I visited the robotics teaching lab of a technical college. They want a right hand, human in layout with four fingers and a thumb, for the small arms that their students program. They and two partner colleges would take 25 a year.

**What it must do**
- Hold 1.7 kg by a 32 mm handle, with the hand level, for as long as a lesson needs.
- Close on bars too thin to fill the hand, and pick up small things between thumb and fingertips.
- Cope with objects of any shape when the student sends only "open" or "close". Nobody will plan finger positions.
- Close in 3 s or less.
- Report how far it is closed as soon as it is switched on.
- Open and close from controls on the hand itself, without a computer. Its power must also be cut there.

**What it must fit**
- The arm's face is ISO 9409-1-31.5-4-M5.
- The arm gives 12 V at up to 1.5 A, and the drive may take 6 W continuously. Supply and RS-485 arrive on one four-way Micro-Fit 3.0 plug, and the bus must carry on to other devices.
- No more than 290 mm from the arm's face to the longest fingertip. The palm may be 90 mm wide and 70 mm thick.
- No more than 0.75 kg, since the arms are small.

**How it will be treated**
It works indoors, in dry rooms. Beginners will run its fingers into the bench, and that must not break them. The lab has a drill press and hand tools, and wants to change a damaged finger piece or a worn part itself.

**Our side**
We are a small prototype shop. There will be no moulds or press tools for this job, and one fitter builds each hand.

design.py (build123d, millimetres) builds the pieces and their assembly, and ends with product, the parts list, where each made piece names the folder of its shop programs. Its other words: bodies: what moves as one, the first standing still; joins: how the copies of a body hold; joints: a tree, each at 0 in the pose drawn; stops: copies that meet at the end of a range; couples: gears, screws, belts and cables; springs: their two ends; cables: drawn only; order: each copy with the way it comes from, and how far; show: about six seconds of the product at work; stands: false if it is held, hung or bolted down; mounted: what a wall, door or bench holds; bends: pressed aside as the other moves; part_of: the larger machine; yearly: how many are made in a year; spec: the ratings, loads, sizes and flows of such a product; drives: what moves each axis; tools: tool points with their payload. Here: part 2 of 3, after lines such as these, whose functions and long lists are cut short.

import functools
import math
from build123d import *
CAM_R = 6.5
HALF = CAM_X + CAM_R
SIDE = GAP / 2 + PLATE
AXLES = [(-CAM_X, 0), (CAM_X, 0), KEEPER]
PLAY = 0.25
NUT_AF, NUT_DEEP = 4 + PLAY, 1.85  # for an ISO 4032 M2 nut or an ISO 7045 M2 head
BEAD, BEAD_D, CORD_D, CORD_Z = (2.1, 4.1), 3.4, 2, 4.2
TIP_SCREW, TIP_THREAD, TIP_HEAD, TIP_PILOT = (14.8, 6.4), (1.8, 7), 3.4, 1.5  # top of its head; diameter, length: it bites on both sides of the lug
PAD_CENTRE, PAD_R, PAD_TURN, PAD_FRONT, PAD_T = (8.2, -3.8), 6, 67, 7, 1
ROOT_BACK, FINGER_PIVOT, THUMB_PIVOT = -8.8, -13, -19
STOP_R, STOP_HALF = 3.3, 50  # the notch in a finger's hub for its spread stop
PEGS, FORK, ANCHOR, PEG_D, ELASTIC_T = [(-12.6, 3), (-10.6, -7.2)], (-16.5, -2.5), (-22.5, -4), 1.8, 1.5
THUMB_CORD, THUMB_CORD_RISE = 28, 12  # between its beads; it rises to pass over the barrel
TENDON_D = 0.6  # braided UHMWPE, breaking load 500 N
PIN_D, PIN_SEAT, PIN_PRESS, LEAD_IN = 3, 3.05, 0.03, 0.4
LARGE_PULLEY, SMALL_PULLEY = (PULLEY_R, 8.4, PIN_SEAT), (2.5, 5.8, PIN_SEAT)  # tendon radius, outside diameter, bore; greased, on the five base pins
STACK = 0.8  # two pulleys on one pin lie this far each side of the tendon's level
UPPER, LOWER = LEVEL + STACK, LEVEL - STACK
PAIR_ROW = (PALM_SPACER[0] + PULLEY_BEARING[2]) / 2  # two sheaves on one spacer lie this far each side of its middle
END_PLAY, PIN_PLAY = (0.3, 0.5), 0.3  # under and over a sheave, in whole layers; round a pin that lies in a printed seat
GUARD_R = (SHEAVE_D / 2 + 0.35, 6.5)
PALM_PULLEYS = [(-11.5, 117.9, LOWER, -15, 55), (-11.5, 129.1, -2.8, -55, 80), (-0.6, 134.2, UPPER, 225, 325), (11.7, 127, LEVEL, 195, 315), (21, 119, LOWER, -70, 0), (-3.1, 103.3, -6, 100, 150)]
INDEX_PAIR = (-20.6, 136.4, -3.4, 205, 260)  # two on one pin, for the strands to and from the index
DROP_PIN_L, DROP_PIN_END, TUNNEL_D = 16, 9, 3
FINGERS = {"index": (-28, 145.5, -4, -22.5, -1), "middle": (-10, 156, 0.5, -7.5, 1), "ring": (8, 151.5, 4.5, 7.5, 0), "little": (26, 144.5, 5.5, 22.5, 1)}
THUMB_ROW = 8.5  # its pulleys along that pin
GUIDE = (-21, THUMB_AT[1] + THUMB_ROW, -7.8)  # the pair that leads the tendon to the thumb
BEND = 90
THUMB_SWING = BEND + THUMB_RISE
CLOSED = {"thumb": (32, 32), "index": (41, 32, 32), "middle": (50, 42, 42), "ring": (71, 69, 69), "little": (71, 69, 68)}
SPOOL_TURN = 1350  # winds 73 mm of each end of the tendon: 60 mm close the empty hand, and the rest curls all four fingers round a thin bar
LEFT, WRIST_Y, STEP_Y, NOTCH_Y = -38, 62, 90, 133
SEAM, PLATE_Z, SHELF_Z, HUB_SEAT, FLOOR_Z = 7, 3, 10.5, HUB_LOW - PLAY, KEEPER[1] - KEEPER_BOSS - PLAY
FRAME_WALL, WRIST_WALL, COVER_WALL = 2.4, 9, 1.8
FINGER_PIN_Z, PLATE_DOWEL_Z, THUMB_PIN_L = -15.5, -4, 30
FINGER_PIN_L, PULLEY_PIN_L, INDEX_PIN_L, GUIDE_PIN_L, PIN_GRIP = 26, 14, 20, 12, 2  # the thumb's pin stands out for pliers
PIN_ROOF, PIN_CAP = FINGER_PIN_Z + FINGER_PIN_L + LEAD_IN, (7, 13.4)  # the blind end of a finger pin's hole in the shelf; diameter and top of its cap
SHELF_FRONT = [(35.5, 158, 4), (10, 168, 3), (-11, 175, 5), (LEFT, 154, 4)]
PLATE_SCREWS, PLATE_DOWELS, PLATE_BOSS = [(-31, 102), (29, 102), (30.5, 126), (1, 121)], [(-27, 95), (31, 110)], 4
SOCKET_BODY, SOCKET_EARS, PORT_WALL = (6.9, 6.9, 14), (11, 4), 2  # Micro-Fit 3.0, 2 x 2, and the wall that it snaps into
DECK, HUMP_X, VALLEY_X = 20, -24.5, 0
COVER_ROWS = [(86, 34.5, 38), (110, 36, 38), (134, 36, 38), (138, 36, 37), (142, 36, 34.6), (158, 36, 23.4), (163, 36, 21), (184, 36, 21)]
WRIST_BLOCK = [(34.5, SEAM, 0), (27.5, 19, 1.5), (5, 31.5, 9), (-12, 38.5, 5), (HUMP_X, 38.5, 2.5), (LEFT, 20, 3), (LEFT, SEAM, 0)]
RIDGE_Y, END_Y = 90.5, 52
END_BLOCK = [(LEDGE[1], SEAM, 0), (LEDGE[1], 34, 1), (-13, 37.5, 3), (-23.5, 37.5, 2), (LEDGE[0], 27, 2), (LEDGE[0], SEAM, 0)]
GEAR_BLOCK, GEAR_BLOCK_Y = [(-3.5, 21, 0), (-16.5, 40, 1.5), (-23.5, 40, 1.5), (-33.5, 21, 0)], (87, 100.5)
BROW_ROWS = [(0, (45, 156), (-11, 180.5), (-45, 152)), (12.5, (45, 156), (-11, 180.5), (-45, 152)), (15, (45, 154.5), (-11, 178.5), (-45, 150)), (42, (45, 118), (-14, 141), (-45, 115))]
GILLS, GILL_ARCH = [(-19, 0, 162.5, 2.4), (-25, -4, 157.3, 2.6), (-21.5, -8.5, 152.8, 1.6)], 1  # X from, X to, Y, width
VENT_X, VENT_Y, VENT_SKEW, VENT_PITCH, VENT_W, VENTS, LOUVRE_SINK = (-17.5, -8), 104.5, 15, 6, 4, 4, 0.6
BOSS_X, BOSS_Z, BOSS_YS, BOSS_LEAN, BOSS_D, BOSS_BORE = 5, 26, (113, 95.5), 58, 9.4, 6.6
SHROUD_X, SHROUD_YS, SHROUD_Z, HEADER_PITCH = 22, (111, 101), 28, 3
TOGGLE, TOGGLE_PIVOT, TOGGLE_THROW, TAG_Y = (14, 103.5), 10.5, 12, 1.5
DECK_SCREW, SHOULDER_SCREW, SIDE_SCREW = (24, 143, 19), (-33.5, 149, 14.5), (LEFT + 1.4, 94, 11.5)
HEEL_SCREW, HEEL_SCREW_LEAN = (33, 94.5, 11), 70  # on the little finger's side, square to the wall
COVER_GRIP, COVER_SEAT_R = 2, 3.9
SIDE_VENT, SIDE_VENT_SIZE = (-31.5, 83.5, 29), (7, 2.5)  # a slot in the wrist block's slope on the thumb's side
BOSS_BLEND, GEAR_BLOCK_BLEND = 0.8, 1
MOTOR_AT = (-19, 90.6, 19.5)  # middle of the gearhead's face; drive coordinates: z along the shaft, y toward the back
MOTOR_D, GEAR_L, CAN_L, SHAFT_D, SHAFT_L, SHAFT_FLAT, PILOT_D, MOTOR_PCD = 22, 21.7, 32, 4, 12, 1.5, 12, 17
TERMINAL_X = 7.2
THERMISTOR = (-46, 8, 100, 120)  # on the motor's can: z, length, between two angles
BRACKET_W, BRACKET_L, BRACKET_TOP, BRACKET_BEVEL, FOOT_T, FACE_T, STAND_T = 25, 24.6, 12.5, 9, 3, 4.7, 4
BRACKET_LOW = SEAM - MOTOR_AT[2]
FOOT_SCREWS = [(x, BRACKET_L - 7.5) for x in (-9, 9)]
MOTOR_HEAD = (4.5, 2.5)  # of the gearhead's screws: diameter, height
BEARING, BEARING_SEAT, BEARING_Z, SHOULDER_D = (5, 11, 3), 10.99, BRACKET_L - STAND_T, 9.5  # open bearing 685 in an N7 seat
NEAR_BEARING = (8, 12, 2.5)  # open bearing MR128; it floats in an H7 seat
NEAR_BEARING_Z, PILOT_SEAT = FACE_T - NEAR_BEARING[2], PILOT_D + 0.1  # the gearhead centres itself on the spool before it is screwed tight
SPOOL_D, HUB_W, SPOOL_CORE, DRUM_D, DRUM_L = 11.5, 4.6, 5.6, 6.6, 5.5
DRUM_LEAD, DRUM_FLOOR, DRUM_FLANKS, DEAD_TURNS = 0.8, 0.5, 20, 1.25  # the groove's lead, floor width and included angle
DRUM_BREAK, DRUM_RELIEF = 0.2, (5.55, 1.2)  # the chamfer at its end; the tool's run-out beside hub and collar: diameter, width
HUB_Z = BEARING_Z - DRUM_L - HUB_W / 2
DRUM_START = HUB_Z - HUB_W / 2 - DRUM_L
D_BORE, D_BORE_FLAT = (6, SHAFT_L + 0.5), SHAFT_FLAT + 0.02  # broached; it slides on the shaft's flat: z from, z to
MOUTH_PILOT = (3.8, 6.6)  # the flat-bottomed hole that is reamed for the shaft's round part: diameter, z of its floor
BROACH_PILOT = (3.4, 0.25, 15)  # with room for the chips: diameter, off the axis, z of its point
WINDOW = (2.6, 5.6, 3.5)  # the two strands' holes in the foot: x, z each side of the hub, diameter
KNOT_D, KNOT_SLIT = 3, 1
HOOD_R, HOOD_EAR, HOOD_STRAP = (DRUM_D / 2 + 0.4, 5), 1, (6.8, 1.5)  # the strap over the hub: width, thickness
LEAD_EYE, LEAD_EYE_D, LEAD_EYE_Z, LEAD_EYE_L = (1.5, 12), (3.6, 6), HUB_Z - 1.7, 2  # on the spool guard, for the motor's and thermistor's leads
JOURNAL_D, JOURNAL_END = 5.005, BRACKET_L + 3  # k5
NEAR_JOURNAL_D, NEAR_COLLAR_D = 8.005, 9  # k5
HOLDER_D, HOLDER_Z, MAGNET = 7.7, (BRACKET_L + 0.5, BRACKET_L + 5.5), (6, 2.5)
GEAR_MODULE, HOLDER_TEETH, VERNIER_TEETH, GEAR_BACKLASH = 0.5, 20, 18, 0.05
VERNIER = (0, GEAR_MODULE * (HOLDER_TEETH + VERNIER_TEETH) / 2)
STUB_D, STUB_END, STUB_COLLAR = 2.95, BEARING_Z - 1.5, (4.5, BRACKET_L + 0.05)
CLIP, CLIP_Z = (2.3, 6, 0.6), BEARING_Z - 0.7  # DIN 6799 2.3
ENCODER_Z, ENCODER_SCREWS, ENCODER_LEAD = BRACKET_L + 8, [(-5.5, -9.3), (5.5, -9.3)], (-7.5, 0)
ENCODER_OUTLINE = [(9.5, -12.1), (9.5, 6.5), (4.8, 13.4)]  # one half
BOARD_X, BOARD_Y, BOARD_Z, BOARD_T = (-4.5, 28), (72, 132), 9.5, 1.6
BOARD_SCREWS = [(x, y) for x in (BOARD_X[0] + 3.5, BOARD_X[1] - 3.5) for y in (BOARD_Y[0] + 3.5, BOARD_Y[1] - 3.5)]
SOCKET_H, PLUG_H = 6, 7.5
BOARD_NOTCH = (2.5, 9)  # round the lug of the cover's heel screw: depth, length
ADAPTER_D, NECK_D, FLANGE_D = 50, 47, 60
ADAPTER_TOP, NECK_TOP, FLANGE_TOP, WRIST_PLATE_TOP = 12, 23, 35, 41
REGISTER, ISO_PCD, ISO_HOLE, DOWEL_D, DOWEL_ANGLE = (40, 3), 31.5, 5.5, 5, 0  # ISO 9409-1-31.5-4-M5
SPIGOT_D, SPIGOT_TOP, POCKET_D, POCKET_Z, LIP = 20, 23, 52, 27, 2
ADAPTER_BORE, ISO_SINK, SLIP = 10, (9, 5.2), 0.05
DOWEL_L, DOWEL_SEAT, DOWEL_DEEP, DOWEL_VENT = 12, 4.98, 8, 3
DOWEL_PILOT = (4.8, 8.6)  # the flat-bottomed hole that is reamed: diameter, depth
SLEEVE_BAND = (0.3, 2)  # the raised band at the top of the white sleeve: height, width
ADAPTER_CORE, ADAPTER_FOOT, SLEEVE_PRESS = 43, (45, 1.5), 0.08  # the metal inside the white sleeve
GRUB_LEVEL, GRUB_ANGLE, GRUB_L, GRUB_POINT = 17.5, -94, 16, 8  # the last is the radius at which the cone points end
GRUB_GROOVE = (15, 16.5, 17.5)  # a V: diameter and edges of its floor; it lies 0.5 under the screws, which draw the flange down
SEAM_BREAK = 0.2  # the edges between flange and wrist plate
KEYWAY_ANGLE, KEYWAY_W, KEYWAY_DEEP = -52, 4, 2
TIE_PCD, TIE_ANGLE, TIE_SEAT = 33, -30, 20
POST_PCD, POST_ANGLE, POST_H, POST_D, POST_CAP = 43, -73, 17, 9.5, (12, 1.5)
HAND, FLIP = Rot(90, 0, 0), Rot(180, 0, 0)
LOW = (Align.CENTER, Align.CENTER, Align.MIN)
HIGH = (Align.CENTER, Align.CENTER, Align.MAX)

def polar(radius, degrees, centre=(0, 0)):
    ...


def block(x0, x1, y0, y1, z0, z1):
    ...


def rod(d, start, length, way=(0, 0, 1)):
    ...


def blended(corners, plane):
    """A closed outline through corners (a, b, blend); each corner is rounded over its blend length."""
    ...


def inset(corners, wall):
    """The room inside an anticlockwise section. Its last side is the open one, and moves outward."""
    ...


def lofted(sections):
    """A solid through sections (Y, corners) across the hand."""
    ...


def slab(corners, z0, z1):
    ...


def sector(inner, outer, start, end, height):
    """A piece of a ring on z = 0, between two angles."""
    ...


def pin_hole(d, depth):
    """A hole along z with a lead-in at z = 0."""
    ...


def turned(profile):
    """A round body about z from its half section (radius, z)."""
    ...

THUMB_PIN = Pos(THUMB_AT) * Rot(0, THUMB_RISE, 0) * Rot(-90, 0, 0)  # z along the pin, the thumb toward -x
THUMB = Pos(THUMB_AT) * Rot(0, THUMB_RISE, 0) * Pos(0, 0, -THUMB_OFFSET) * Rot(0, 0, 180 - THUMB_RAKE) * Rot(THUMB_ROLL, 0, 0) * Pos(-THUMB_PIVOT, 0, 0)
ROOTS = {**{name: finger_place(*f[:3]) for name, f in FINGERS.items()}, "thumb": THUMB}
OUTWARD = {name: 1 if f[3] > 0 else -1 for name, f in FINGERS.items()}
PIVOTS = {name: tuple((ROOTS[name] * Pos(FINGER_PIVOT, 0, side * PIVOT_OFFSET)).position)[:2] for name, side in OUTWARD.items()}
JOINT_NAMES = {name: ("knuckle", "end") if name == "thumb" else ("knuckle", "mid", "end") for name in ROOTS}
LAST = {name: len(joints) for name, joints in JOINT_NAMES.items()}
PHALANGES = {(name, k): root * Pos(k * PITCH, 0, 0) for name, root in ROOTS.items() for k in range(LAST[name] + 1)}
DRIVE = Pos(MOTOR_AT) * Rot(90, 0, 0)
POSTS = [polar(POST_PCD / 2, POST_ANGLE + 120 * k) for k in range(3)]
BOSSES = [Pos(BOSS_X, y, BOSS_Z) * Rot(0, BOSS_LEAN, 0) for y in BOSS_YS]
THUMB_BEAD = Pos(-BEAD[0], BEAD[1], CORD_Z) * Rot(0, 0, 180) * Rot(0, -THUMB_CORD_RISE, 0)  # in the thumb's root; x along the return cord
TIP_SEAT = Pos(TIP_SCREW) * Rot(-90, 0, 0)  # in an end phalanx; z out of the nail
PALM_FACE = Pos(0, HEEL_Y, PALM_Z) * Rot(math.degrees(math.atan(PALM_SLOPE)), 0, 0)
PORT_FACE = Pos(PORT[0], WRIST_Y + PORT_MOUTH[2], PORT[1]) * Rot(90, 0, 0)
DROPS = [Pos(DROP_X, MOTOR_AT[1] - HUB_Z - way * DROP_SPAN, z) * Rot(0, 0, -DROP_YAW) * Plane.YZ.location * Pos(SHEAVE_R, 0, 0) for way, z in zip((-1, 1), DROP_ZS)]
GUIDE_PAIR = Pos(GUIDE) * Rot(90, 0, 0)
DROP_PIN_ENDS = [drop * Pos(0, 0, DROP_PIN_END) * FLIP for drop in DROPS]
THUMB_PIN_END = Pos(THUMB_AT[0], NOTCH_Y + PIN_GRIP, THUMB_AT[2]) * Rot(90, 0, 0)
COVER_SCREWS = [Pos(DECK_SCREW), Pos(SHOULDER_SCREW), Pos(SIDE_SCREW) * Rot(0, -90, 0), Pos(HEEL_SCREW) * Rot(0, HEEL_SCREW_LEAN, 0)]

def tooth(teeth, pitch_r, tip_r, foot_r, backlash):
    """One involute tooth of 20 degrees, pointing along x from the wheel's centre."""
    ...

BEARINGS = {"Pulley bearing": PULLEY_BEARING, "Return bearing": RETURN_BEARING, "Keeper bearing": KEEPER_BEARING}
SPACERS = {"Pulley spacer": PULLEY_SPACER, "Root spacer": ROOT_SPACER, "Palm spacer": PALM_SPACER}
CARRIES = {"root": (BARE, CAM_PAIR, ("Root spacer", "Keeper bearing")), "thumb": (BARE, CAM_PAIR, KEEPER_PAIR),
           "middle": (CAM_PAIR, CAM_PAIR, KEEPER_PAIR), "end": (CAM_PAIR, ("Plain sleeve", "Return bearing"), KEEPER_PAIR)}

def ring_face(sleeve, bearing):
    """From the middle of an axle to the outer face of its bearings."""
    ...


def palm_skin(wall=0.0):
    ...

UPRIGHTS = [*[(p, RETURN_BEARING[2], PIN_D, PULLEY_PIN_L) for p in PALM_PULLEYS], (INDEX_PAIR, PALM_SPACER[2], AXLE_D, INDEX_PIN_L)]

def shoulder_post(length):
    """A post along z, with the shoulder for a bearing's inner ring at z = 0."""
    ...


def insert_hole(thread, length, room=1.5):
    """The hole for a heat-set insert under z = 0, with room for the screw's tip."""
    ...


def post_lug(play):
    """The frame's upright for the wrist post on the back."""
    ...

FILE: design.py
def make_palm_plate():
    """Closes the tendon's room, shuts all of the palm's pins in, stops the five base joints, and carries board and cover."""
    mx, my, mz = MOTOR_AT
    with BuildPart() as plate:
        add(palm_skin())
        add(block(-50, 50, STEP_Y + PLAY, NOTCH_Y, PLATE_Z, 30), mode=Mode.INTERSECT)
        add(block(BOARD_X[0], BOARD_X[1] + 1, BOARD_Y[0], STEP_Y + 1, PLATE_Z, SEAM))
        add(block(LEFT, 35.5, NOTCH_Y - 1, NOTCH_Y + 4.5, PLATE_Z, SEAM))
        add(slab([(LEFT, NOTCH_Y, 0), (35.5, NOTCH_Y, 0), *SHELF_FRONT], SEAM, SHELF_Z))
        add(block(mx - 8, mx + 8, 122, 126, SEAM, 12))  # saddle under the motor
        for (x, y, z, *_), width, d, length in UPRIGHTS:
            face = z + width / 2 + END_PLAY[1]
            with Locations((x, y, face)):
                add(shoulder_post(SEAM - face))
                add(pin_hole(d + 0.1, z + length / 2 + LEAD_IN - face), mode=Mode.SUBTRACT)
        add(block(-2, 2, GUARD_R[0], SEAM - GUIDE[2], -2 * PAIR_ROW, 2 * PAIR_ROW).moved(GUIDE_PAIR))  # roofs the thumb's guide sheaves
        for end, off in ((THUMB_PIN_END, 1.75), *[(end, 2.4) for end in DROP_PIN_ENDS]):  # a stalk behind each lying pin
            x, y, z = (end * Pos(0, 0, -off)).position
            add(block(x - 1.4, x + 1.4, y - 1.4, y + 1.4, z - 1, SEAM))
        for name, (_, _, _, *fans) in FINGERS.items():  # a key in each hub's notch, with a degree to spare
            with Locations((*PIVOTS[name], PLATE_Z)):
                add(sector(STOP_R + PLAY, 9, 271 - min(fans) - STOP_HALF, 269 - max(fans) + STOP_HALF, SEAM - PLATE_Z))
        add(block(THUMB_PIVOT + 5.2, THUMB_PIVOT + 8, -1.4, 2.2, SIDE + 0.15, 11.5).moved(THUMB))
        for x, y, z in (DECK_SCREW, SHOULDER_SCREW):
            add(rod(7, (x, y, SEAM), z - COVER_GRIP - SEAM))
        add(block(SIDE_SCREW[0] + COVER_GRIP, LEFT + 8, SIDE_SCREW[1] - 3.5, SIDE_SCREW[1] + 3.5, SEAM, SIDE_SCREW[2] + 3.5))
        add(block(-3.5, 3.6, -3.5, 3.5, -COVER_GRIP - 4, -COVER_GRIP).moved(COVER_SCREWS[3]))
        with Locations(*[(*at, SHELF_Z) for at in PIVOTS.values()]):  # a cap shuts each finger's pin in
            Cylinder(PIN_CAP[0] / 2, PIN_CAP[1] - SHELF_Z, align=LOW)
        add(rod(MOTOR_D + 0.4, MOTOR_AT, GEAR_L + CAN_L + 2 * PLAY, (0, 1, 0)), mode=Mode.SUBTRACT)
        add(block(mx - BRACKET_W / 2 - PLAY, mx + BRACKET_W / 2 + PLAY, STEP_Y, my + PLAY, PLATE_Z, mz), mode=Mode.SUBTRACT)  # clears the motor bracket
        with Locations(COVER_SCREWS[1] * Pos(0, 0, -COVER_GRIP)):
            Cylinder(COVER_SEAT_R + PLAY, COVER_GRIP, align=LOW, mode=Mode.SUBTRACT)
        with Locations(*[place * Pos(0, 0, -COVER_GRIP) for place in COVER_SCREWS]):
            add(insert_hole(2.5, 4, 0.6), mode=Mode.SUBTRACT)
        with Locations(*[(*at, SEAM) for at in PIVOTS.values()]):
            add(pin_hole(PIN_SEAT, PIN_ROOF - SEAM), mode=Mode.SUBTRACT)
        with Locations(*[(*at, PLATE_Z) for at in PLATE_DOWELS]):  # the dowels enter first, and lead the plate on to the other pins
            add(pin_hole(PIN_D + 0.1, SEAM - PLATE_Z), mode=Mode.SUBTRACT)
        for x, y in PLATE_SCREWS:
            add(rod(3.4, (x, y, PLATE_Z), SEAM - PLATE_Z), mode=Mode.SUBTRACT)
        with Locations(*[(x, y, BOARD_Z) for x, y in BOARD_SCREWS]):
            Cylinder(3, BOARD_Z - SEAM, align=HIGH)
            add(insert_hole(2, 3), mode=Mode.SUBTRACT)
    return plate.part


@functools.cache
def cover_skin(wall=0.0):
    """The cover's outer body or, with a wall, the room inside it."""

    def section(seam, top):
        slope = top - DECK
        return [(seam, SEAM, 0), (seam - 3.5, 16.5, 5), (21, DECK, 5), (VALLEY_X, DECK, slope / 3), (VALLEY_X - slope, top, min(slope / 2, 2)), (HUMP_X, top, 2.5), (LEFT, 18, 3), (LEFT, SEAM, 0)]

    def lowered(corners, by):
        return [(x, z - by * (z - SEAM) / 30, blend) for x, z, blend in corners]

    def brow(z, right, peak, left):
        back = wall * 1.5
        return blended([(left[0], 0, 0), (right[0], 0, 0), (right[0], right[1] - back, 0), (peak[0], peak[1] - back, 6), (left[0], left[1] - back, 0)], Plane.XY.offset(z))

    with BuildPart() as skin:
        add(lofted([(y, inset(section(seam, top), wall)) for y, seam, top in COVER_ROWS]))
        add(Solid.make_loft([brow(*row) for row in BROW_ROWS], ruled=True), mode=Mode.INTERSECT)
        add(lofted([(WRIST_Y + wall, inset(lowered(WRIST_BLOCK, 4), wall)), (WRIST_Y + 6, inset(WRIST_BLOCK, wall)), (RIDGE_Y - wall, inset(WRIST_BLOCK, wall))]))
        add(lofted([(END_Y + wall, inset(lowered(END_BLOCK, 1.5), wall)), (END_Y + 3, inset(END_BLOCK, wall)), (WRIST_Y + 9, inset(END_BLOCK, wall))]))
        if not wall:
            (rear, front), edge = GEAR_BLOCK_Y, GEAR_BLOCK_BLEND
            add(lofted([(rear, GEAR_BLOCK), (front - edge, GEAR_BLOCK), (front - 0.3 * edge, inset(GEAR_BLOCK, 0.3 * edge)), (front, inset(GEAR_BLOCK, edge))]))
    return skin.part


def make_back_cover():
    slope = Plane((VALLEY_X, 0, DECK), x_dir=(1, 0, -1), z_dir=(1, 0, 1))
    high, low = ((x - VALLEY_X) * math.sqrt(2) for x in VENT_X)
    window = (VENTS - 1) * VENT_PITCH + VENT_W
    (crown_x, crown_z, _), (side_x, side_z, _) = WRIST_BLOCK[4:6]
    with BuildPart() as boss:
        Cylinder(BOSS_D / 2, 11, align=HIGH)
        fillet(boss.edges().group_by(Axis.Z)[-1], BOSS_BLEND)
    with BuildPart() as cover:
        add(cover_skin())
        with Locations(*BOSSES):
            add(boss.part)
        with BuildSketch(Plane.XY.offset(SHROUD_Z)):
            with Locations(*[(SHROUD_X, y) for y in SHROUD_YS]):
                SlotOverall(13, 7, rotation=90)
        extrude(amount=DECK - SHROUD_Z - 2)
        add(cover_skin(COVER_WALL), mode=Mode.SUBTRACT)
        # openings for the fingers, the little finger's root and the wrist post
        add(block(-50, 50, NOTCH_Y - PLAY, 190, 0, SHELF_Z + PLAY), mode=Mode.SUBTRACT)
        add(slab([(31, 141, 2), (40, 133, 0), (40, 170, 0), (32.5, 170, 0), (32.5, 156, 3), (31, 150, 2)], 0, 30), mode=Mode.SUBTRACT)
        add(block(29, 40, 141, 156, 0, SHELF_Z + 5), mode=Mode.SUBTRACT)
        add(post_lug(PLAY), mode=Mode.SUBTRACT)
        # vents and gills
        with BuildSketch(slope.offset(1)):
            with Locations(*[(0, VENT_Y + k * VENT_PITCH) for k in range(VENTS)]):
                Polygon((high, 0), (low, VENT_SKEW), (low, VENT_SKEW + VENT_W), (high, VENT_W), align=None)
        extrude(amount=-4.5, mode=Mode.SUBTRACT)
        with BuildSketch(slope.offset(1)):  # the louvres lie sunk in their window
            with Locations((0, VENT_Y)):
                Polygon((high, 0), (low, VENT_SKEW), (low, VENT_SKEW + window), (high, window), align=None)
        extrude(amount=-1 - LOUVRE_SINK, mode=Mode.SUBTRACT)
        with BuildSketch(Plane.XY.offset(SHELF_Z + 5)):
            for x0, x1, y, width in GILLS:
                SlotArc(Edge.make_three_point_arc((x0, y), ((x0 + x1) / 2, y + GILL_ARCH), (x1, y)), width)
        extrude(amount=25, mode=Mode.SUBTRACT)
        with BuildSketch(Plane(SIDE_VENT, x_dir=(0, 1, 0), z_dir=(side_z - crown_z, 0, crown_x - side_x))):
            SlotOverall(*SIDE_VENT_SIZE)
        extrude(amount=2 * COVER_WALL, both=True, mode=Mode.SUBTRACT)
        # buttons, sockets and switch
        with Locations(*BOSSES):
            Cylinder(BOSS_BORE / 2, 14, align=HIGH, mode=Mode.SUBTRACT)
        with BuildSketch(Plane.XY.offset(SHROUD_Z)):
            with Locations(*[(SHROUD_X, y) for y in SHROUD_YS]):
                SlotOverall(10.6, 4.6, rotation=90)
        extrude(amount=-14, mode=Mode.SUBTRACT)
        with Locations(*[(SHROUD_X + 2.3, y, SHROUD_Z - 1) for y in SHROUD_YS]):  # a key for each plug
            Cylinder(0.7, 4.5, align=HIGH)
        add(rod(5.6, (*TOGGLE, DECK - 4), 6), mode=Mode.SUBTRACT)
        # screw seats
        with Locations(*COVER_SCREWS[:2]):
            Cylinder(COVER_SEAT_R, COVER_GRIP, align=HIGH)
            Cylinder(2.6, 12, align=LOW, mode=Mode.SUBTRACT)
            with Locations((0, 0, -COVER_GRIP)):
                Cylinder(3.5 + PLAY, 6, align=HIGH, mode=Mode.SUBTRACT)
        with Locations(*COVER_SCREWS[2:]):
            Cylinder(COVER_SEAT_R, COVER_GRIP, align=HIGH)
            Cylinder(2.6, 3, align=LOW, mode=Mode.SUBTRACT)
        with Locations(*COVER_SCREWS):
            Cylinder(1.45, COVER_GRIP, align=HIGH, mode=Mode.SUBTRACT)
        add(block(0, 50, WRIST_Y, NOTCH_Y, 0, SEAM), mode=Mode.SUBTRACT)
    return cover.part


# ================================================================ wrist
def make_adapter():
    """Bolts to a robot's ISO 9409-1-31.5-4-M5 face; the flange slips over its grooved spigot and seats on it, metal on metal."""
    r, foot, spigot = ADAPTER_CORE / 2, ADAPTER_FOOT[0] / 2, (SPIGOT_D - SLIP) / 2
    floor, (low, high) = GRUB_GROOVE[0] / 2, GRUB_GROOVE[1:]
    with BuildPart() as adapter:
        add(turned([(0, REGISTER[1]), (REGISTER[0] / 2, REGISTER[1]), (REGISTER[0] / 2, 0.5), (REGISTER[0] / 2 + 0.5, 0), (foot, 0), (foot, ADAPTER_FOOT[1]), (r, ADAPTER_FOOT[1]), (r, ADAPTER_TOP - 0.5), (r - 0.5, ADAPTER_TOP),
                    (spigot, ADAPTER_TOP), (spigot, low - spigot + floor), (floor, low), (floor, high), (spigot, high + spigot - floor), (spigot, SPIGOT_TOP - 1), (spigot - 1, SPIGOT_TOP), (0, SPIGOT_TOP)]))
        Hole(ADAPTER_BORE / 2)
        with Locations((0, 0, ADAPTER_TOP)):
            with PolarLocations(ISO_PCD / 2, 4, DOWEL_ANGLE + 45):
                CounterBoreHole(ISO_HOLE / 2, ISO_SINK[0] / 2, ISO_SINK[1])
            with PolarLocations(ISO_PCD / 2, 1, DOWEL_ANGLE):
                CounterSinkHole(DOWEL_D / 2, DOWEL_D / 2 + LEAD_IN, counter_sink_angle=90)
    return adapter.part


def make_adapter_sleeve():
    r, bore, foot, top = ADAPTER_D / 2, (ADAPTER_CORE - SLEEVE_PRESS) / 2, ADAPTER_FOOT[0] / 2 + 0.1, ADAPTER_TOP - 0.1
    proud, band = SLEEVE_BAND
    with BuildPart() as ring:
        add(turned([(foot, 0), (r - 1.5, 0), (r, 1.5), (r, top - band), (r + proud, top - band + proud), (r + proud, top), (bore, top), (bore, ADAPTER_FOOT[1]), (foot, ADAPTER_FOOT[1])]))
    return ring.part


def make_flange():
    bore, pocket, neck, r = SPIGOT_D / 2, POCKET_D / 2, NECK_D / 2, FLANGE_D / 2
    with BuildPart() as flange:
        add(turned([(bore + 0.8, ADAPTER_TOP), (neck - 0.5, ADAPTER_TOP), (neck, ADAPTER_TOP + 0.5), (neck, NECK_TOP), (r - 0.8, NECK_TOP), (r, NECK_TOP + 0.8), (r, FLANGE_TOP - SEAM_BREAK), (r - SEAM_BREAK, FLANGE_TOP),
                    (pocket + 0.6, FLANGE_TOP), (pocket, FLANGE_TOP - 0.6), (pocket, POCKET_Z), (bore, POCKET_Z), (bore, ADAPTER_TOP + 0.8)]))
        with Locations((0, 0, ADAPTER_TOP)):
            with PolarLocations(TIE_PCD / 2, 3, TIE_ANGLE):
                Hole(2.25)
                Cylinder(4, TIE_SEAT - ADAPTER_TOP, align=LOW, mode=Mode.SUBTRACT)
            with PolarLocations(ISO_PCD / 2, 1, DOWEL_ANGLE):
                Hole(DOWEL_VENT / 2)
                Cylinder(DOWEL_PILOT[0] / 2, DOWEL_PILOT[1], align=LOW, mode=Mode.SUBTRACT)
                add(pin_hole(DOWEL_SEAT, DOWEL_DEEP), mode=Mode.SUBTRACT)
        with BuildSketch(Plane.XY.offset(ADAPTER_TOP)):
            with PolarLocations(neck - KEYWAY_DEEP + KEYWAY_W, 1, KEYWAY_ANGLE):
                SlotOverall(2 * KEYWAY_W, KEYWAY_W)
        extrude(amount=NECK_TOP - ADAPTER_TOP, mode=Mode.SUBTRACT)
        for k in range(3):
            add(rod(4, (0, 0, GRUB_LEVEL), r, polar(1, GRUB_ANGLE + 120 * k)), mode=Mode.SUBTRACT)
    return flange.part


def make_wrist_plate():
    lip, r, low = (POCKET_D - SLIP) / 2, FLANGE_D / 2, FLANGE_TOP - LIP
    with BuildPart() as plate:
        add(turned([(SPIGOT_D / 2, low), (lip - 0.5, low), (lip, low + 0.5), (lip, FLANGE_TOP), (r - SEAM_BREAK, FLANGE_TOP), (r, FLANGE_TOP + SEAM_BREAK), (r, WRIST_PLATE_TOP - 0.6), (r - 0.6, WRIST_PLATE_TOP), (SPIGOT_D / 2, WRIST_PLATE_TOP)]))
        with Locations((0, 0, WRIST_PLATE_TOP)):
            with Locations(*POSTS):
                Hole(2.25)
            with PolarLocations(TIE_PCD / 2, 3, TIE_ANGLE):
                Hole(2)
    return plate.part


def make_post_foot():
    with BuildPart() as foot:
        Cylinder(POST_CAP[0] / 2, POST_CAP[1], align=LOW)
        Cylinder(3.1, 6, align=LOW)
        Cylinder(2, 5, align=LOW, mode=Mode.SUBTRACT)
    return foot.part


def make_post_rubber():
    with BuildPart() as rubber:
        with Locations((0, 0, POST_H / 2)):
            Cylinder(POST_D / 2, POST_H - 2 * POST_CAP[1])
        Cylinder(3.1, 6, align=LOW, mode=Mode.SUBTRACT)
    return rubber.part


def make_post_head():
    with BuildPart() as head:
        with Locations((0, 0, POST_H)):
            Cylinder(POST_CAP[0] / 2, POST_CAP[1], align=HIGH)
            Cylinder(2, 10, align=LOW)
        chamfer(head.edges().group_by(Axis.Z)[-1], 0.5)
    return head.part


# ================================================================ drive
def make_motor_bracket():
    """A U with the gearhead's pilot and the spool's near bearing in one upright, and its far bearing in line in the other."""
    w, top, bevel = BRACKET_W / 2, BRACKET_TOP, BRACKET_BEVEL
    with BuildPart() as bracket:
        with BuildSketch():
            Polygon((-w, BRACKET_LOW), (w, BRACKET_LOW), (w, top - bevel), (w - bevel, top), (bevel - w, top), (-w, top - bevel), align=None)
        extrude(amount=BRACKET_L)
        add(block(-w, w, BRACKET_LOW + FOOT_T, top, FACE_T, BEARING_Z), mode=Mode.SUBTRACT)
        add(rod(PILOT_SEAT, (0, 0, 0), NEAR_BEARING_Z), mode=Mode.SUBTRACT)
        add(rod(NEAR_BEARING[1], (0, 0, 0), FACE_T), mode=Mode.SUBTRACT)
        add(rod(BEARING_SEAT, (0, 0, BEARING_Z), BEARING[2]), mode=Mode.SUBTRACT)
        Hole(SHOULDER_D / 2)
        with PolarLocations(MOTOR_PCD / 2, 4, 45):  # through both uprights, so that a key reaches the screws
            Hole(1.35)
        with Locations(VERNIER):  # reamed from the motor's side, with the bearing's seat
            Hole(PIN_D / 2)
        with Locations(*[(x, y, BRACKET_L) for x, y in ENCODER_SCREWS]):
            Cylinder(1, STAND_T + 2, align=HIGH, mode=Mode.SUBTRACT)
        with BuildSketch(Plane.XZ.offset(-BRACKET_LOW)):
            with Locations(*FOOT_SCREWS):
                Circle(1.6)
            with Locations(*[(WINDOW[0], HUB_Z + way * WINDOW[1]) for way in (-1, 1)]):
                Circle(WINDOW[2] / 2)
        extrude(amount=-FOOT_T, mode=Mode.SUBTRACT)
        mouths = bracket.edges().filter_by(GeomType.CIRCLE).filter_by(lambda e: e.radius > 5 and round(e.arc_center.Z) in (0, round(BEARING_Z)))
        chamfer(mouths, 0.3)
    return bracket.part


def drum():
    """A drum from the hub's face at z = 0 toward -z, with a right-handed groove."""
    core, crest, relief = SPOOL_CORE / 2, DRUM_D / 2, DRUM_RELIEF[0] / 2
    floor, mouth = DRUM_FLOOR / 2, DRUM_FLOOR / 2 + (crest + 0.1 - core) * math.tan(math.radians(DRUM_FLANKS / 2))
    with BuildPart() as turn:
        with BuildLine():
            Helix(DRUM_LEAD, DRUM_LEAD, core)
        with BuildSketch(Plane.XZ):
            Polygon((core, -floor), (crest + 0.1, -mouth), (crest + 0.1, mouth), (core, floor), align=None)
        sweep(is_frenet=True)
    with BuildPart() as body:
        add(turned([(0, 0), (0, -DRUM_L), (crest - DRUM_BREAK, -DRUM_L), (crest, DRUM_BREAK - DRUM_L), (crest, -DRUM_RELIEF[1]), (relief, -DRUM_RELIEF[1]), (relief, 0)]))
        for k in range(1, math.ceil(DRUM_L / DRUM_LEAD) + 1):  # the helix starts at the knot's slit
            add(turn.part.moved(Pos(0, 0, -TENDON_D / 2 - k * DRUM_LEAD) * Rot(0, 0, 90)), mode=Mode.SUBTRACT)
    return body.part

def make_spool():
    """A hub between two drums of opposite hand. The tendon's ends are tied in one knot, which drops into the hub's pocket; each leaves by a slit and winds outward."""
    bore, journal, near, collar, start = SHAFT_D / 2, JOURNAL_D / 2, NEAR_JOURNAL_D / 2, NEAR_COLLAR_D / 2, NEAR_BEARING_Z
    pilot, off, tip = BROACH_PILOT
    with BuildPart() as spool:
        add(drum().moved(Pos(0, 0, HUB_Z - HUB_W / 2)))
        mirror(about=Plane.XY.offset(HUB_Z))
        with Locations((0, 0, HUB_Z)):
            Cylinder(SPOOL_D / 2, HUB_W)
        add(turned([(0, BEARING_Z), (journal, BEARING_Z), (journal, JOURNAL_END - 0.3), (journal - 0.3, JOURNAL_END), (0, JOURNAL_END)]))
        add(make_ring(DRUM_RELIEF[0], SPOOL_D, DRUM_RELIEF[1]).moved(Pos(0, 0, DRUM_START)), mode=Mode.SUBTRACT)
        add(turned([(0, start), (near - 0.3, start), (near, start + 0.3), (near, FACE_T), (collar, FACE_T), (collar, DRUM_START), (0, DRUM_START)]))
        add(turned([(0, start), (bore + 0.3, start), (bore, start + 0.3), (bore, D_BORE[0]), (0, D_BORE[0])]), mode=Mode.SUBTRACT)
        add(rod(MOUTH_PILOT[0], (0, 0, 0), MOUTH_PILOT[1]), mode=Mode.SUBTRACT)
        with Locations((off, 0, tip)):
            add(turned([(0, 0), (0, start - tip), (pilot / 2, start - tip), (pilot / 2, -0.3 * pilot)]), mode=Mode.SUBTRACT)
        with BuildSketch(Plane.XY.offset(D_BORE[0])):
            Circle(bore)
            with Locations((-D_BORE_FLAT, 0)):
                Rectangle(bore, SHAFT_D, align=(Align.MAX, Align.CENTER), mode=Mode.SUBTRACT)
        extrude(amount=D_BORE[1] - D_BORE[0], mode=Mode.SUBTRACT)
        with BuildSketch(Plane.XZ.offset(-SPOOL_CORE / 2 - 0.1)):
            with Locations((0, HUB_Z)):
                Circle(KNOT_D / 2)
                Rectangle(KNOT_SLIT, HUB_W + KNOT_SLIT)
        extrude(amount=-SPOOL_D / 2, mode=Mode.SUBTRACT)
    return spool.part


def make_spool_guard():
    """A hood over each drum, too close for a slack turn to leave its groove. Its ears lie under the bracket's screws, and its eye holds the motor's leads."""
    (inner, outer), (strap, thick) = HOOD_R, HOOD_STRAP
    near, far, floor = FACE_T + MOTOR_HEAD[1] + PLAY, CLIP_Z, BRACKET_LOW + FOOT_T
    hub, bay = SPOOL_D / 2 + 0.4, HUB_W / 2 + 0.4
    with BuildPart() as guard:
        with BuildSketch(Plane.XY.offset(near)):
            Circle(outer)
            Rectangle(2 * outer, -floor, align=(Align.CENTER, Align.MAX))
            with Locations((0, floor)):
                Rectangle(BRACKET_W, HOOD_EAR, align=(Align.CENTER, Align.MIN))
        extrude(amount=far - near)
        add(block(-strap / 2, strap / 2, inner - thick, hub + thick, DRUM_START + PLAY, STUB_END - PLAY))  # its nose passes between the gearhead's screws
        add(block(-strap / 2, strap / 2, 0, outer, STUB_END - PLAY, far), mode=Mode.SUBTRACT)  # passes the vernier's stub and clip
        with BuildSketch(Plane.XY.offset(LEAD_EYE_Z)):
            with Locations(LEAD_EYE):
                Rectangle(3, LEAD_EYE[1], align=(Align.CENTER, Align.MAX))
                Circle(LEAD_EYE_D[1] / 2)
                Circle(LEAD_EYE_D[0] / 2, mode=Mode.SUBTRACT)
                Rectangle(LEAD_EYE_D[1], 0.9, align=(Align.MAX, Align.CENTER), mode=Mode.SUBTRACT)
        extrude(amount=LEAD_EYE_L)
        for radius, half in ((inner, BEARING_Z), (hub, bay)):
            with BuildSketch(Plane.XY.offset(HUB_Z)):
                with Locations((0, floor)):
                    SlotCenterToCenter(-2 * floor, 2 * radius, rotation=90)
            extrude(amount=half, both=True, mode=Mode.SUBTRACT)
        for x, z in FOOT_SCREWS:
            add(rod(3.3, (x, floor, z), HOOD_EAR, (0, 1, 0)), mode=Mode.SUBTRACT)
    return guard.part


def magnet_gear(teeth):
    """A spur gear with a cup for an encoder's magnet."""
    pitch_r = GEAR_MODULE * teeth / 2
    root = pitch_r - 1.25 * GEAR_MODULE
    with BuildPart() as gear:
        with BuildSketch(Plane.XY.offset(HOLDER_Z[0])):
            Circle(root)
            with PolarLocations(0, teeth):
                add(tooth(teeth, pitch_r, pitch_r + GEAR_MODULE, root - 0.2, GEAR_BACKLASH))
        extrude(amount=JOURNAL_END - HOLDER_Z[0])
        add(rod(HOLDER_D, (0, 0, JOURNAL_END), HOLDER_Z[1] - JOURNAL_END))
        add(rod(MAGNET[0] + 0.05, (0, 0, JOURNAL_END), MAGNET[1]), mode=Mode.SUBTRACT)
    return gear.part


def make_magnet_holder():
    with BuildPart() as holder:
        add(magnet_gear(HOLDER_TEETH))
        add(rod(BEARING[0] + 0.05, (0, 0, 0), JOURNAL_END), mode=Mode.SUBTRACT)
    return holder.part


def make_vernier_gear():
    """Carries the second magnet. Its stub runs greased in the bracket, behind an E-clip."""
    stub, groove, collar = STUB_D / 2, CLIP[0] / 2, STUB_COLLAR[0] / 2
    edge, face = CLIP_Z + CLIP[2] + 0.05, STUB_COLLAR[1]
    with BuildPart() as gear:
        add(magnet_gear(VERNIER_TEETH))
        add(turned([(0, STUB_END), (stub - 0.3, STUB_END), (stub, STUB_END + 0.3), (stub, CLIP_Z), (groove, CLIP_Z), (groove, edge), (stub, edge), (stub, face), (collar, face), (collar, HOLDER_Z[0]), (0, HOLDER_Z[0])]))
    return gear.part


def make_encoder_board():
    with BuildPart() as board:
        with BuildSketch() as outline:
            Polygon(*ENCODER_OUTLINE, *[(-x, y) for x, y in ENCODER_OUTLINE[::-1]], align=None)
            fillet(outline.vertices(), 1.5)
            with Locations(*ENCODER_SCREWS):
                Circle(1.1, mode=Mode.SUBTRACT)
        extrude(amount=BOARD_T)
    return board.part


def make_control_board():
    with BuildPart() as board:
        with BuildSketch():
            with Locations((sum(BOARD_X) / 2, sum(BOARD_Y) / 2)):
                RectangleRounded(BOARD_X[1] - BOARD_X[0], BOARD_Y[1] - BOARD_Y[0], 2)
            with Locations((BOARD_X[1], HEEL_SCREW[1])):
                RectangleRounded(2 * BOARD_NOTCH[0], BOARD_NOTCH[1], 1, mode=Mode.SUBTRACT)
            with Locations(*BOARD_SCREWS):
                Circle(1.1, mode=Mode.SUBTRACT)
        extrude(amount=BOARD_T)
    return board.part


# ================================================================ bought parts
def make_gearhead():
    with BuildPart() as box:
        Cylinder(MOTOR_D / 2, GEAR_L, align=HIGH)
        chamfer(box.edges().filter_by(GeomType.CIRCLE), 0.4)
        Cylinder(PILOT_D / 2, 2, align=LOW)
        with PolarLocations(MOTOR_PCD / 2, 4, 45):
            Cylinder(1.25, 4, align=HIGH, mode=Mode.SUBTRACT)
        Cylinder(SHAFT_D / 2 + 0.05, 8, mode=Mode.SUBTRACT)
    return box.part


def make_motor():
    with BuildPart() as motor:
        with Locations((0, 0, -GEAR_L - CAN_L)):
            Cylinder(MOTOR_D / 2 - 0.05, CAN_L, align=LOW)
            fillet(motor.edges().group_by(Axis.Z)[0], 0.7)
            Cylinder(3.5, 2, align=HIGH)
            with GridLocations(2 * TERMINAL_X, 0, 2, 1):
                Box(0.5, 2, 4, align=HIGH)
    return motor.part


def make_motor_shaft():
    with BuildPart() as shaft:
        add(rod(SHAFT_D, (0, 0, -4), SHAFT_L + 4))
        chamfer(shaft.edges().group_by(Axis.Z)[-1], 0.4)
        add(block(-2, 2, SHAFT_FLAT, 3, 4, SHAFT_L), mode=Mode.SUBTRACT)
    return shaft.part


def make_screw(d, length, head_d, head_h, key, domed=False):
    with BuildPart() as screw:
        Cylinder(head_d / 2, head_h, align=LOW)
        if domed:
            fillet(screw.edges().group_by(Axis.Z)[-1], 0.6 * head_h)
        Cylinder(d / 2, length, align=HIGH)
        with BuildSketch(Plane.XY.offset(head_h)):
            if key:
                RegularPolygon(key / 2, 6, major_radius=False)
            else:
                Rectangle(0.9 * d, 0.25 * d)
                Rectangle(0.25 * d, 0.9 * d)
        extrude(amount=-0.6 * head_h, mode=Mode.SUBTRACT)
    return screw.part


def make_set_screw(d, length):
    with BuildPart() as screw:
        Cylinder(d / 2, length, align=HIGH)
        chamfer(screw.edges().group_by(Axis.Z)[0], 3 * d / 8)
        with BuildSketch():
            RegularPolygon(d / 4, 6, major_radius=False)
        extrude(amount=-d / 2, mode=Mode.SUBTRACT)
    return screw.part


def make_tip_screw():
    (d, length), head = TIP_THREAD, TIP_HEAD / 2
    with BuildPart() as screw:
        add(turned([(0, 0), (0, -length), (d / 4, -length), (d / 2, d / 4 - length), (d / 2, d / 2 - head), (head, 0)]))
        with BuildSketch():
            Rectangle(0.9 * d, 0.25 * d)
            Rectangle(0.25 * d, 0.9 * d)
        extrude(amount=-d / 2, mode=Mode.SUBTRACT)
    return screw.part


def make_nut(d, flats, height):
    with BuildPart() as nut:
        with BuildSketch():
            RegularPolygon(flats / 2, 6, major_radius=False)
            Circle(d / 2, mode=Mode.SUBTRACT)
        extrude(amount=height)
    return nut.part


def make_ring(bore, outside, length, align=LOW):
    with BuildPart() as ring:
        Cylinder(outside / 2, length, align=align)
        Hole(bore / 2)
    return ring.part


def make_clip():
    with BuildPart() as clip:
        with BuildSketch():
            Circle(CLIP[1] / 2)
            Circle(CLIP[0] / 2, mode=Mode.SUBTRACT)
            Rectangle(CLIP[1], 0.85 * CLIP[0], align=(Align.MIN, Align.CENTER), mode=Mode.SUBTRACT)
        extrude(amount=CLIP[2])
    return clip.part


def make_thermistor():
    can = MOTOR_D / 2 - 0.05
    return sector(can, can + 0.6, *THERMISTOR[2:], THERMISTOR[1])


def make_pin(d, length):
    with BuildPart() as pin:
        Cylinder(d / 2, length, align=LOW)
        chamfer(pin.edges().filter_by(GeomType.CIRCLE), 0.3)
    return pin.part


def make_socket(ways):
    """JST PH, 2 mm pitch, keyed by a slot in one wall."""
    with BuildPart() as socket:
        Box(2 * ways + 1.9, 4.5, SOCKET_H, align=LOW)
        add(make_plug(ways, grip=0), mode=Mode.SUBTRACT)
    return socket.part


def make_plug(ways, grip=0.02):
    with BuildPart() as plug:
        add(block(-ways - 0.45, ways + 0.45, -1.75 - grip, 1.75 + grip, 1.5, PLUG_H))
        add(block(-0.5, 0.5, 0, 2.25, 2.5, PLUG_H))
    return plug.part


def make_bus_header():
    with BuildPart() as header:
        with BuildSketch():
            SlotOverall(9.6, 4, rotation=90)
        extrude(amount=11)
        with GridLocations(0, HEADER_PITCH, 1, 3):
            add(make_header_pin(), mode=Mode.SUBTRACT)
    return header.part


def make_header_pin():
    length = SHROUD_Z - BOARD_Z - BOARD_T - 0.3
    return turned([(0, 0), (1.1, 0), (1.1, 0.5), (0.6, 0.5), (0.6, length - 0.3), (0.3, length), (0, length)])


def make_toggle_case():
    with BuildPart() as case:
        Box(5.1, 8.1, 6.6, align=LOW)
        Cylinder(2.4, TOGGLE_PIVOT + 1, align=LOW)
        with Locations((0, 0, TOGGLE_PIVOT)):
            Sphere(1.65, mode=Mode.SUBTRACT)
    return case.part


def make_toggle_lever():
    with BuildPart() as lever:
        Cone(0.6, 1.4, 7, align=LOW)
        fillet(lever.edges().group_by(Axis.Z)[-1], 1)
        Sphere(1.6)
    return lever.part


def make_power_socket():
    """Micro-Fit 3.0 panel housing with four keyed ways, a catch for the plug's latch and two snap ears. The wall's face lies at z = 0."""
    (w, h, length), (span, ear), out = SOCKET_BODY, SOCKET_EARS, 3.5
    half = span / 2
    with BuildPart() as socket:
        add(block(-w / 2, w / 2, -h / 2, h / 2, out - length, out))
        add(block(-half - 1.2, half + 1.2, -ear / 2, ear / 2, 0, 1))
        add(block(-0.7, 0.7, -h / 2 - 1.2, -h / 2, out - 2, out - 0.5))
        with BuildSketch(Plane.XZ):
            Polygon((w / 2, out - length), (half - 0.5, out - length), (half, out - length + 1), (half, -PORT_WALL - 2), (half + 0.6, -PORT_WALL - 0.05), (half, -PORT_WALL - 0.05),
                    (half, -0.5), (half - 0.8, -0.5), (half - 0.8, out - length + 1.2), (w / 2, out - length + 1.2), align=None)
            mirror(about=Plane.YZ)
        extrude(amount=ear / 2, both=True)
        with BuildSketch(Plane.XY.offset(out)) as ways:
            with GridLocations(3, 3, 2, 2):
                Rectangle(2.5, 2.5)
            chamfer(ways.vertices().group_by(Axis.Y)[-1], 0.6)
            with GridLocations(3, 3, 2, 2):
                Rectangle(0.64, 0.64, mode=Mode.SUBTRACT)
        extrude(amount=-7, mode=Mode.SUBTRACT)
    return socket.part


def make_button_case():
    with BuildPart() as case:
        add(turned([(0, -9), (BOSS_BORE / 2 - 0.15, -9), (BOSS_BORE / 2 - 0.15, 0), (3.8, 0), (3.8, 0.6), (2.05, 0.6), (2.05, -5), (0, -5)]))
        with Locations((0, TAG_Y, -9), (0, -TAG_Y, -9)):
            Box(1.4, 0.4, 2, align=HIGH)
    return case.part


# ================================================================ where each copy lies, and when it goes in
COPIES, BODIES = {}, {"wrist": []}
JOINS, JOINTS, STOPS, COUPLES, BENDS, SPRINGS = [], [], [], [], [], []
UP, DOWN, AHEAD, BEHIND = (0, 0, 1), (0, 0, -1), (1, 0, 0), (-1, 0, 0)
PALM, WRIST = Location(), HAND.inverse()


def point(place, *at):
    return [round(v, 3) for v in (HAND * place * Pos(*at)).position]


def heading(place, way):
    return [round(v, 5) for v in (HAND * place * Pos(way)).position - (HAND * place).position]


def fit(piece, body, place):
    COPIES.setdefault(piece, []).append(HAND * place)
    BODIES.setdefault(body, []).append(f"{piece}-{len(COPIES[piece])}")
    return BODIES[body][-1]


def put(copies, place=None, way=UP, travel=20):
    step = {"put": [copies] if isinstance(copies, str) else list(copies)}
    return step if place is None else {**step, "from": heading(place, way), "travel": travel}


def hinge(name, on, moves, place, way, limits, **more):
    JOINTS.append({"name": name, "type": "hinge", "on": on, "moves": moves, "at": point(place), "axis": heading(place, way), "range": limits, **more})


def pulled(joint, closed):
    """The tendon takes this joint to its closed angle over the spool's travel."""
    # The tendon fixes only the sum of the joints' travel: ligaments and object share it out, and each joint may use its whole range
    COUPLES.append({"follows": joint, "drive": "spool", "ratio": closed / SPOOL_TURN, "cable": True})


def fit_axle(body, place, sleeve, bearing):
    """A sleeve with its bearings slid on."""
    copy = fit(sleeve, body, place)
    steps = [put(copy)]
    if sleeve in SPACERS:
        middle = ring_face(sleeve, bearing) - BEARINGS[bearing][2] / 2
        steps += [put(fit(bearing, body, place * Pos(0, 0, way * middle)), place, (0, 0, way)) for way in (-1, 1)]
    elif bearing:
        steps.append(put(fit(bearing, body, place), place))
    return {"group": copy, "steps": steps}


def put_group(group, *way):
    return [group, put(f"@{group['group']}", *way)]


def fit_phalanx(name, k):
    """Three sleeves stand in the left plate, carry the bearings and dowel the right plate to it."""
    body, at = f"{name} {k}", PHALANGES[name, k]
    kind = "end" if k == LAST[name] else "middle" if k else "thumb" if name == "thumb" else "root"
    pieces = {"end": ("End left", "End right"), "middle": ("Phalanx left", "Phalanx right"), "thumb": ("Thumb root", "Thumb plate"),
              "root": ("Ulnar root" if OUTWARD.get(name) == 1 else "Radial root", "Root plate")}[kind]
    plates = [fit(piece, body, at) for piece in pieces]
    turn = PALM if k == 0 or name == "thumb" else FLIP  # the side of the heads
    steps = [put(plates[0])]
    for axle, carried in zip(AXLES, CARRIES[kind]):
        steps += put_group(fit_axle(body, at * Pos(axle), *carried), at)
    # Each screw clamps the inner rings and the sleeve's hub between the plates, at 0.03 N m; threadlocker holds its nut
    steps += [put(plates[1], at),
              put([fit("Phalanx nut", body, at * Pos(p) * turn * FLIP * Pos(0, 0, SIDE - NUT_DEEP)) for p in AXLES], at * turn, DOWN),
              put([fit("Phalanx screw", body, at * Pos(p) * turn * Pos(0, 0, SIDE - NUT_DEEP)) for p in AXLES], at * turn)]
    return plates, {"group": body, "steps": steps}


def fit_tips():
    steps = []
    for name in ("thumb", *FINGERS):
        body, at = f"{name} {LAST[name]}", PHALANGES[name, LAST[name]]
        tip, pad, screw = fit("Fingertip", body, at), fit("Tip pad", body, at), at * TIP_SEAT
        steps += [*put_group({"group": f"{name} tip", "steps": [put(tip), put(pad, at, polar(1, PAD_TURN / 2 - 90))]}, at, AHEAD), put(fit("Tip screw", body, screw), screw)]
        JOINS.append([pad, tip, "glue"])
    return steps


def fit_digit(name):
    """Each rolling joint is two pivots on the cam centres, geared by the teeth; its ligaments ride between them."""
    before, group = fit_phalanx(name, 0)
    steps = group["steps"]
    for k, (label, angle) in enumerate(zip(JOINT_NAMES[name], CLOSED[name]), 1):
        joint, at = f"{name} {label}", PHALANGES[name, k] * Pos(-HALF, 0, 0)
        plates, group = fit_phalanx(name, k)
        cords = [fit("Knuckle ligament" if k == 1 and name != "thumb" else "Ligament", f"{joint} ligaments", at * Pos(0, BEAD[1], z)) for z in (-CORD_Z, CORD_Z)]
        steps += [group, put(f"@{name} {k}", at, AHEAD), put(cords[0], at, DOWN), put(cords[1], at)]
        hinge(joint, f"{name} {k - 1}", f"{joint} ligaments", at * Pos(-CAM_R, 0, 0), DOWN, [0, BEND / 2], flexes=cords[0])
        hinge(f"{joint} roll", f"{joint} ligaments", f"{name} {k}", at * Pos(CAM_R, 0, 0), DOWN, [0, BEND / 2], flexes=cords[1])
        pulled(joint, angle / 2)
        SPRINGS.extend({"copy": cord, "from": [f"{name} {k - 1}", point(at, BEAD[0] - HALF, BEAD[1], z)], "to": [f"{name} {k}", point(at, HALF - BEAD[0], BEAD[1], z)]} for cord, z in zip(cords, (-CORD_Z, CORD_Z)))
        BENDS.extend([cord, plate] for pair in (before, plates) for cord, plate in zip(cords, pair))
        COUPLES.append({"follows": f"{joint} roll", "drive": joint, "ratio": 1, "between": [plates[1], before[1]], "planet": True})
        before = plates
    return {"group": name, "steps": steps}


def pivot_pulleys(name):
    """The pulleys on a finger's pin for the strand in and the strand out, as (side, tendon radius, place). The larger takes the strand toward the hand's middle."""
    sides = (-1, 1) if name == "index" else (1, -1)
    return [(side, SMALL_PULLEY[0], Pos(*PIVOTS[name], UPPER)) if side == OUTWARD[name] else (side, LARGE_PULLEY[0], Pos(*PIVOTS[name], LOWER)) for side in sides]


THUMB_PULLEYS = [THUMB_PIN * Pos(0, 0, THUMB_ROW + z) for z in (-STACK, STACK)]


def fit_inserts(piece, host, places):
    copies = [fit(piece, "palm", place) for place in places]
    JOINS.extend([copy, host, "press"] for copy in copies)  # knurled and melted in
    return [put(copy, place) for copy, place in zip(copies, places)]


def fit_sheave(place, kind="Wide sheave", bearing="Return bearing"):
    """A sheave, with its bearing set in against the lip with retaining compound."""
    tyre, ring = fit(kind, "palm", place), fit(bearing, "palm", place)
    JOINS.append([tyre, ring, "glue"])
    return {"group": ring, "steps": [put(tyre), put(ring, place, DOWN)]}


def fit_pair(place):
    """Two sheaves, lips outward, whose inner rings are bonded on a spacer. Only the spacer's ends meet the palm."""
    hub = fit("Palm spacer", "palm", place)
    steps = [put(hub)]
    for side in (place, place * FLIP):
        group = fit_sheave(side * Pos(0, 0, PAIR_ROW), "Narrow sheave", "Pulley bearing")
        JOINS.append([group["group"], hub, "glue"])
        steps += put_group(group, side)
    return {"group": hub, "steps": steps}


def fit_palm():
    frame = fit("Palm frame", "palm", PALM)
    steps = [put(frame), *fit_inserts("Insert M4", frame, [Pos(x, WRIST_Y, -y) * Rot(90, 0, 0) for x, y in POSTS]),
             *fit_inserts("Insert M3", frame, [Pos(MOTOR_AT[0] + x, MOTOR_AT[1] - z, SEAM) for x, z in FOOT_SCREWS] + [Pos(x, y, PLATE_Z) for x, y in PLATE_SCREWS])]
    pins = [fit("Pulley pin" if d == PIN_D else "Index pin", "palm", Pos(x, y, z - length / 2)) for (x, y, z, *_), _, d, length in UPRIGHTS]
    pins += [fit("Plate dowel", "palm", Pos(x, y, PLATE_DOWEL_Z)) for x, y in PLATE_DOWELS]
    guide, index = fit_pair(GUIDE_PAIR), fit_pair(Pos(INDEX_PAIR[:3]))
    guide["steps"].append(put(fit("Guide pin", "palm", GUIDE_PAIR * Pos(0, 0, -GUIDE_PIN_L / 2)), GUIDE_PAIR))
    socket, pad = fit("Power socket", "palm", PORT_FACE), fit("Palm pad", "palm", PALM_FACE * Pos(0, 0, -PAD_T))
    steps += [put(pins, PALM), put(pad, PALM_FACE, DOWN)]
    for drop, end in zip(DROPS, DROP_PIN_ENDS):
        steps += [*put_group(fit_sheave(drop), PALM), {"put": [fit("Cross pin", "palm", end)], "path": [heading(drop, (0, 0, DROP_PIN_L + 1.5)), heading(PALM, (0, 10, 0)), heading(PALM, (0, 0, 30))]}]
    for group in (guide, index, *[fit_sheave(Pos(p[:3])) for p in PALM_PULLEYS]):
        steps += put_group(group, PALM)
    steps.append(put(socket, PORT_FACE))
    JOINS.extend([*[[pin, frame, "press"] for pin in pins], [pad, frame, "glue"], [socket, frame, "snap"]])
    group, bead = fit_digit("thumb"), THUMB * THUMB_BEAD
    cord = fit("Thumb elastic", "thumb 0", bead * Pos(THUMB_CORD / 2, 0, 0))
    steps += [*put_group(group, THUMB_PIN, BEHIND, 30), *[put(fit("Large pulley", "palm", p), PALM) for p in THUMB_PULLEYS], put(fit("Thumb pin", "palm", THUMB_PIN_END), PALM, (0, 1, 0), 60), put(cord, bead)]
    hinge("thumb base", "palm", "thumb 0", THUMB_PIN, DOWN, [0, THUMB_SWING])
    pulled("thumb base", THUMB_SWING)
    STOPS.extend({"joint": "thumb base", "at": end, "between": ["Thumb root-1", stop]} for end, stop in ((0, "Palm plate-1"), (THUMB_SWING, frame)))
    SPRINGS.append({"copy": cord, "from": ["palm", point(bead, THUMB_CORD, 0, 0)], "to": ["thumb 0", point(bead)]})
    for name, (_, _, fan, wide, together) in FINGERS.items():
        at, s = ROOTS[name], OUTWARD[name]
        group = fit_digit(name)
        wheels = [fit("Small pulley" if side == s else "Large pulley", "palm", place) for side, _, place in pivot_pulleys(name)]
        pin = fit("Finger pin", "palm", Pos(*PIVOTS[name], FINGER_PIN_Z))
        middle = s * (SIDE + 0.1 + ELASTIC_T / 2)
        elastic = fit("Spread elastic", f"{name} 0", at * Pos(0, 0, middle))
        group["steps"] += [put(wheel, at, BEHIND) for wheel in wheels]
        steps += [*put_group(group, at, AHEAD, 30), put(pin, PALM, UP, 30), {"put": [elastic], "in_place": "opened"}]  # stretched over its pegs
        JOINS.append([pin, frame, "press"])
        hinge(f"{name} spread", "palm", f"{name} 0", Pos(PIVOTS[name]), DOWN, sorted((wide - fan, together - fan)))
        pulled(f"{name} spread", together - fan)
        STOPS.extend({"joint": f"{name} spread", "at": end - fan, "between": [BODIES[f"{name} 0"][0], "Palm plate-1"]} for end in (wide, together))
        SPRINGS.append({"copy": elastic, "from": ["palm", point(at, *ANCHOR, middle)], "to": [f"{name} 0", point(at, *PEGS[1], middle)]})
    return steps


ENCODER = DRIVE * Pos(0, 0, ENCODER_Z + BOARD_T) * Rot(0, 180, 0)  # the chip's side faces the magnet


def fit_socket(board, place, ways):
    socket, plug = fit(f"Socket {ways}", "palm", place), fit(f"Plug {ways}", "palm", place)
    JOINS.extend([[socket, board, "solder"], [plug, socket, "press"]])  # tails go through the board, and the plug has a friction lock
    return socket, plug


def fit_drive():
    at = lambda z, x=0, y=0: DRIVE * Pos(x, y, z)
    bracket, spool = fit("Motor bracket", "palm", DRIVE), fit("Spool", "spool", DRIVE)
    rings = [fit("Bearing outer", "palm", at(BEARING_Z)), fit("Bearing inner", "spool", at(BEARING_Z))]
    near = [fit("Near bearing outer", "palm", at(NEAR_BEARING_Z)), fit("Near bearing inner", "spool", at(NEAR_BEARING_Z))]
    motor = [fit("Gearhead", "palm", DRIVE), fit("Motor", "palm", DRIVE), fit("Motor shaft", "spool", DRIVE * Rot(0, 0, 90))]
    holder, vernier, clip = fit("Magnet holder", "spool", DRIVE), fit("Vernier gear", "vernier", at(0, *VERNIER)), fit("Vernier clip", "vernier", at(CLIP_Z, *VERNIER) * Rot(0, 0, -90))
    magnets = [fit("Magnet", "spool", at(JOURNAL_END)), fit("Magnet", "vernier", at(JOURNAL_END, *VERNIER))]
    board, thermistor = fit("Encoder board", "palm", ENCODER), fit("Thermistor", "palm", at(THERMISTOR[0]))
    steps = [put(bracket), put(rings, DRIVE, DOWN, 30), *put_group({"group": spool, "steps": [put(spool), put(near, DRIVE, DOWN)]}, DRIVE, DOWN, 30), put(motor, DRIVE, DOWN)]
    for x, y in (polar(MOTOR_PCD / 2, 45 + 90 * k) for k in range(4)):
        steps.append({"put": [fit("Motor screw", "palm", at(FACE_T, x, y))], "path": [heading(DRIVE, (0, 0, 9)), heading(DRIVE, (3 * x, 0, 0))]})
    steps += [put(thermistor, PALM), put(holder, DRIVE), put(vernier, DRIVE), put(clip, PALM), put(magnets, DRIVE),
              put([fit("Encoder spacer", "palm", at(BRACKET_L, *p)) for p in ENCODER_SCREWS], DRIVE),
              put(board, DRIVE),
              put([fit("Encoder screw", "palm", at(ENCODER_Z + BOARD_T, *p)) for p in ENCODER_SCREWS], DRIVE)]
    JOINS.extend([[rings[0], bracket, "press"], [rings[1], spool, "press"], [near[1], spool, "press"], [holder, spool, "glue"], [magnets[0], holder, "glue"], [magnets[1], vernier, "glue"], [clip, vernier, "snap"], [thermistor, motor[1], "glue"]])
    hinge("spool", "palm", "spool", DRIVE, UP, [0, SPOOL_TURN])
    JOINTS.append({"name": "vernier", "type": "hinge", "on": "palm", "moves": "vernier", "at": point(at(BRACKET_L, *VERNIER)), "axis": heading(DRIVE, UP)})
    COUPLES.append({"follows": "vernier", "drive": "spool", "ratio": -HOLDER_TEETH / VERNIER_TEETH, "between": [vernier, holder]})
    return [{"group": "drive", "steps": steps}, put("@drive", PALM, UP, 40), put(fit("Spool guard", "palm", DRIVE), PALM, UP, 40),
            put([fit("Bracket screw", "palm", at(z, x, BRACKET_LOW + FOOT_T + HOOD_EAR) * Rot(-90, 0, 0)) for x, z in FOOT_SCREWS], PALM, UP, 40)]


def fit_plate():
    plate = fit("Palm plate", "palm", PALM)
    inserts = fit_inserts("Insert M2", plate, [Pos(x, y, BOARD_Z) for x, y in BOARD_SCREWS]) + fit_inserts("Insert M2.5", plate, [p * Pos(0, 0, -COVER_GRIP) for p in COVER_SCREWS])
    return [{"group": "plate", "steps": [put(plate), *inserts]}, put("@plate", PALM, UP, 40), put([fit("Plate screw", "palm", Pos(x, y, SEAM)) for x, y in PLATE_SCREWS], PALM)]
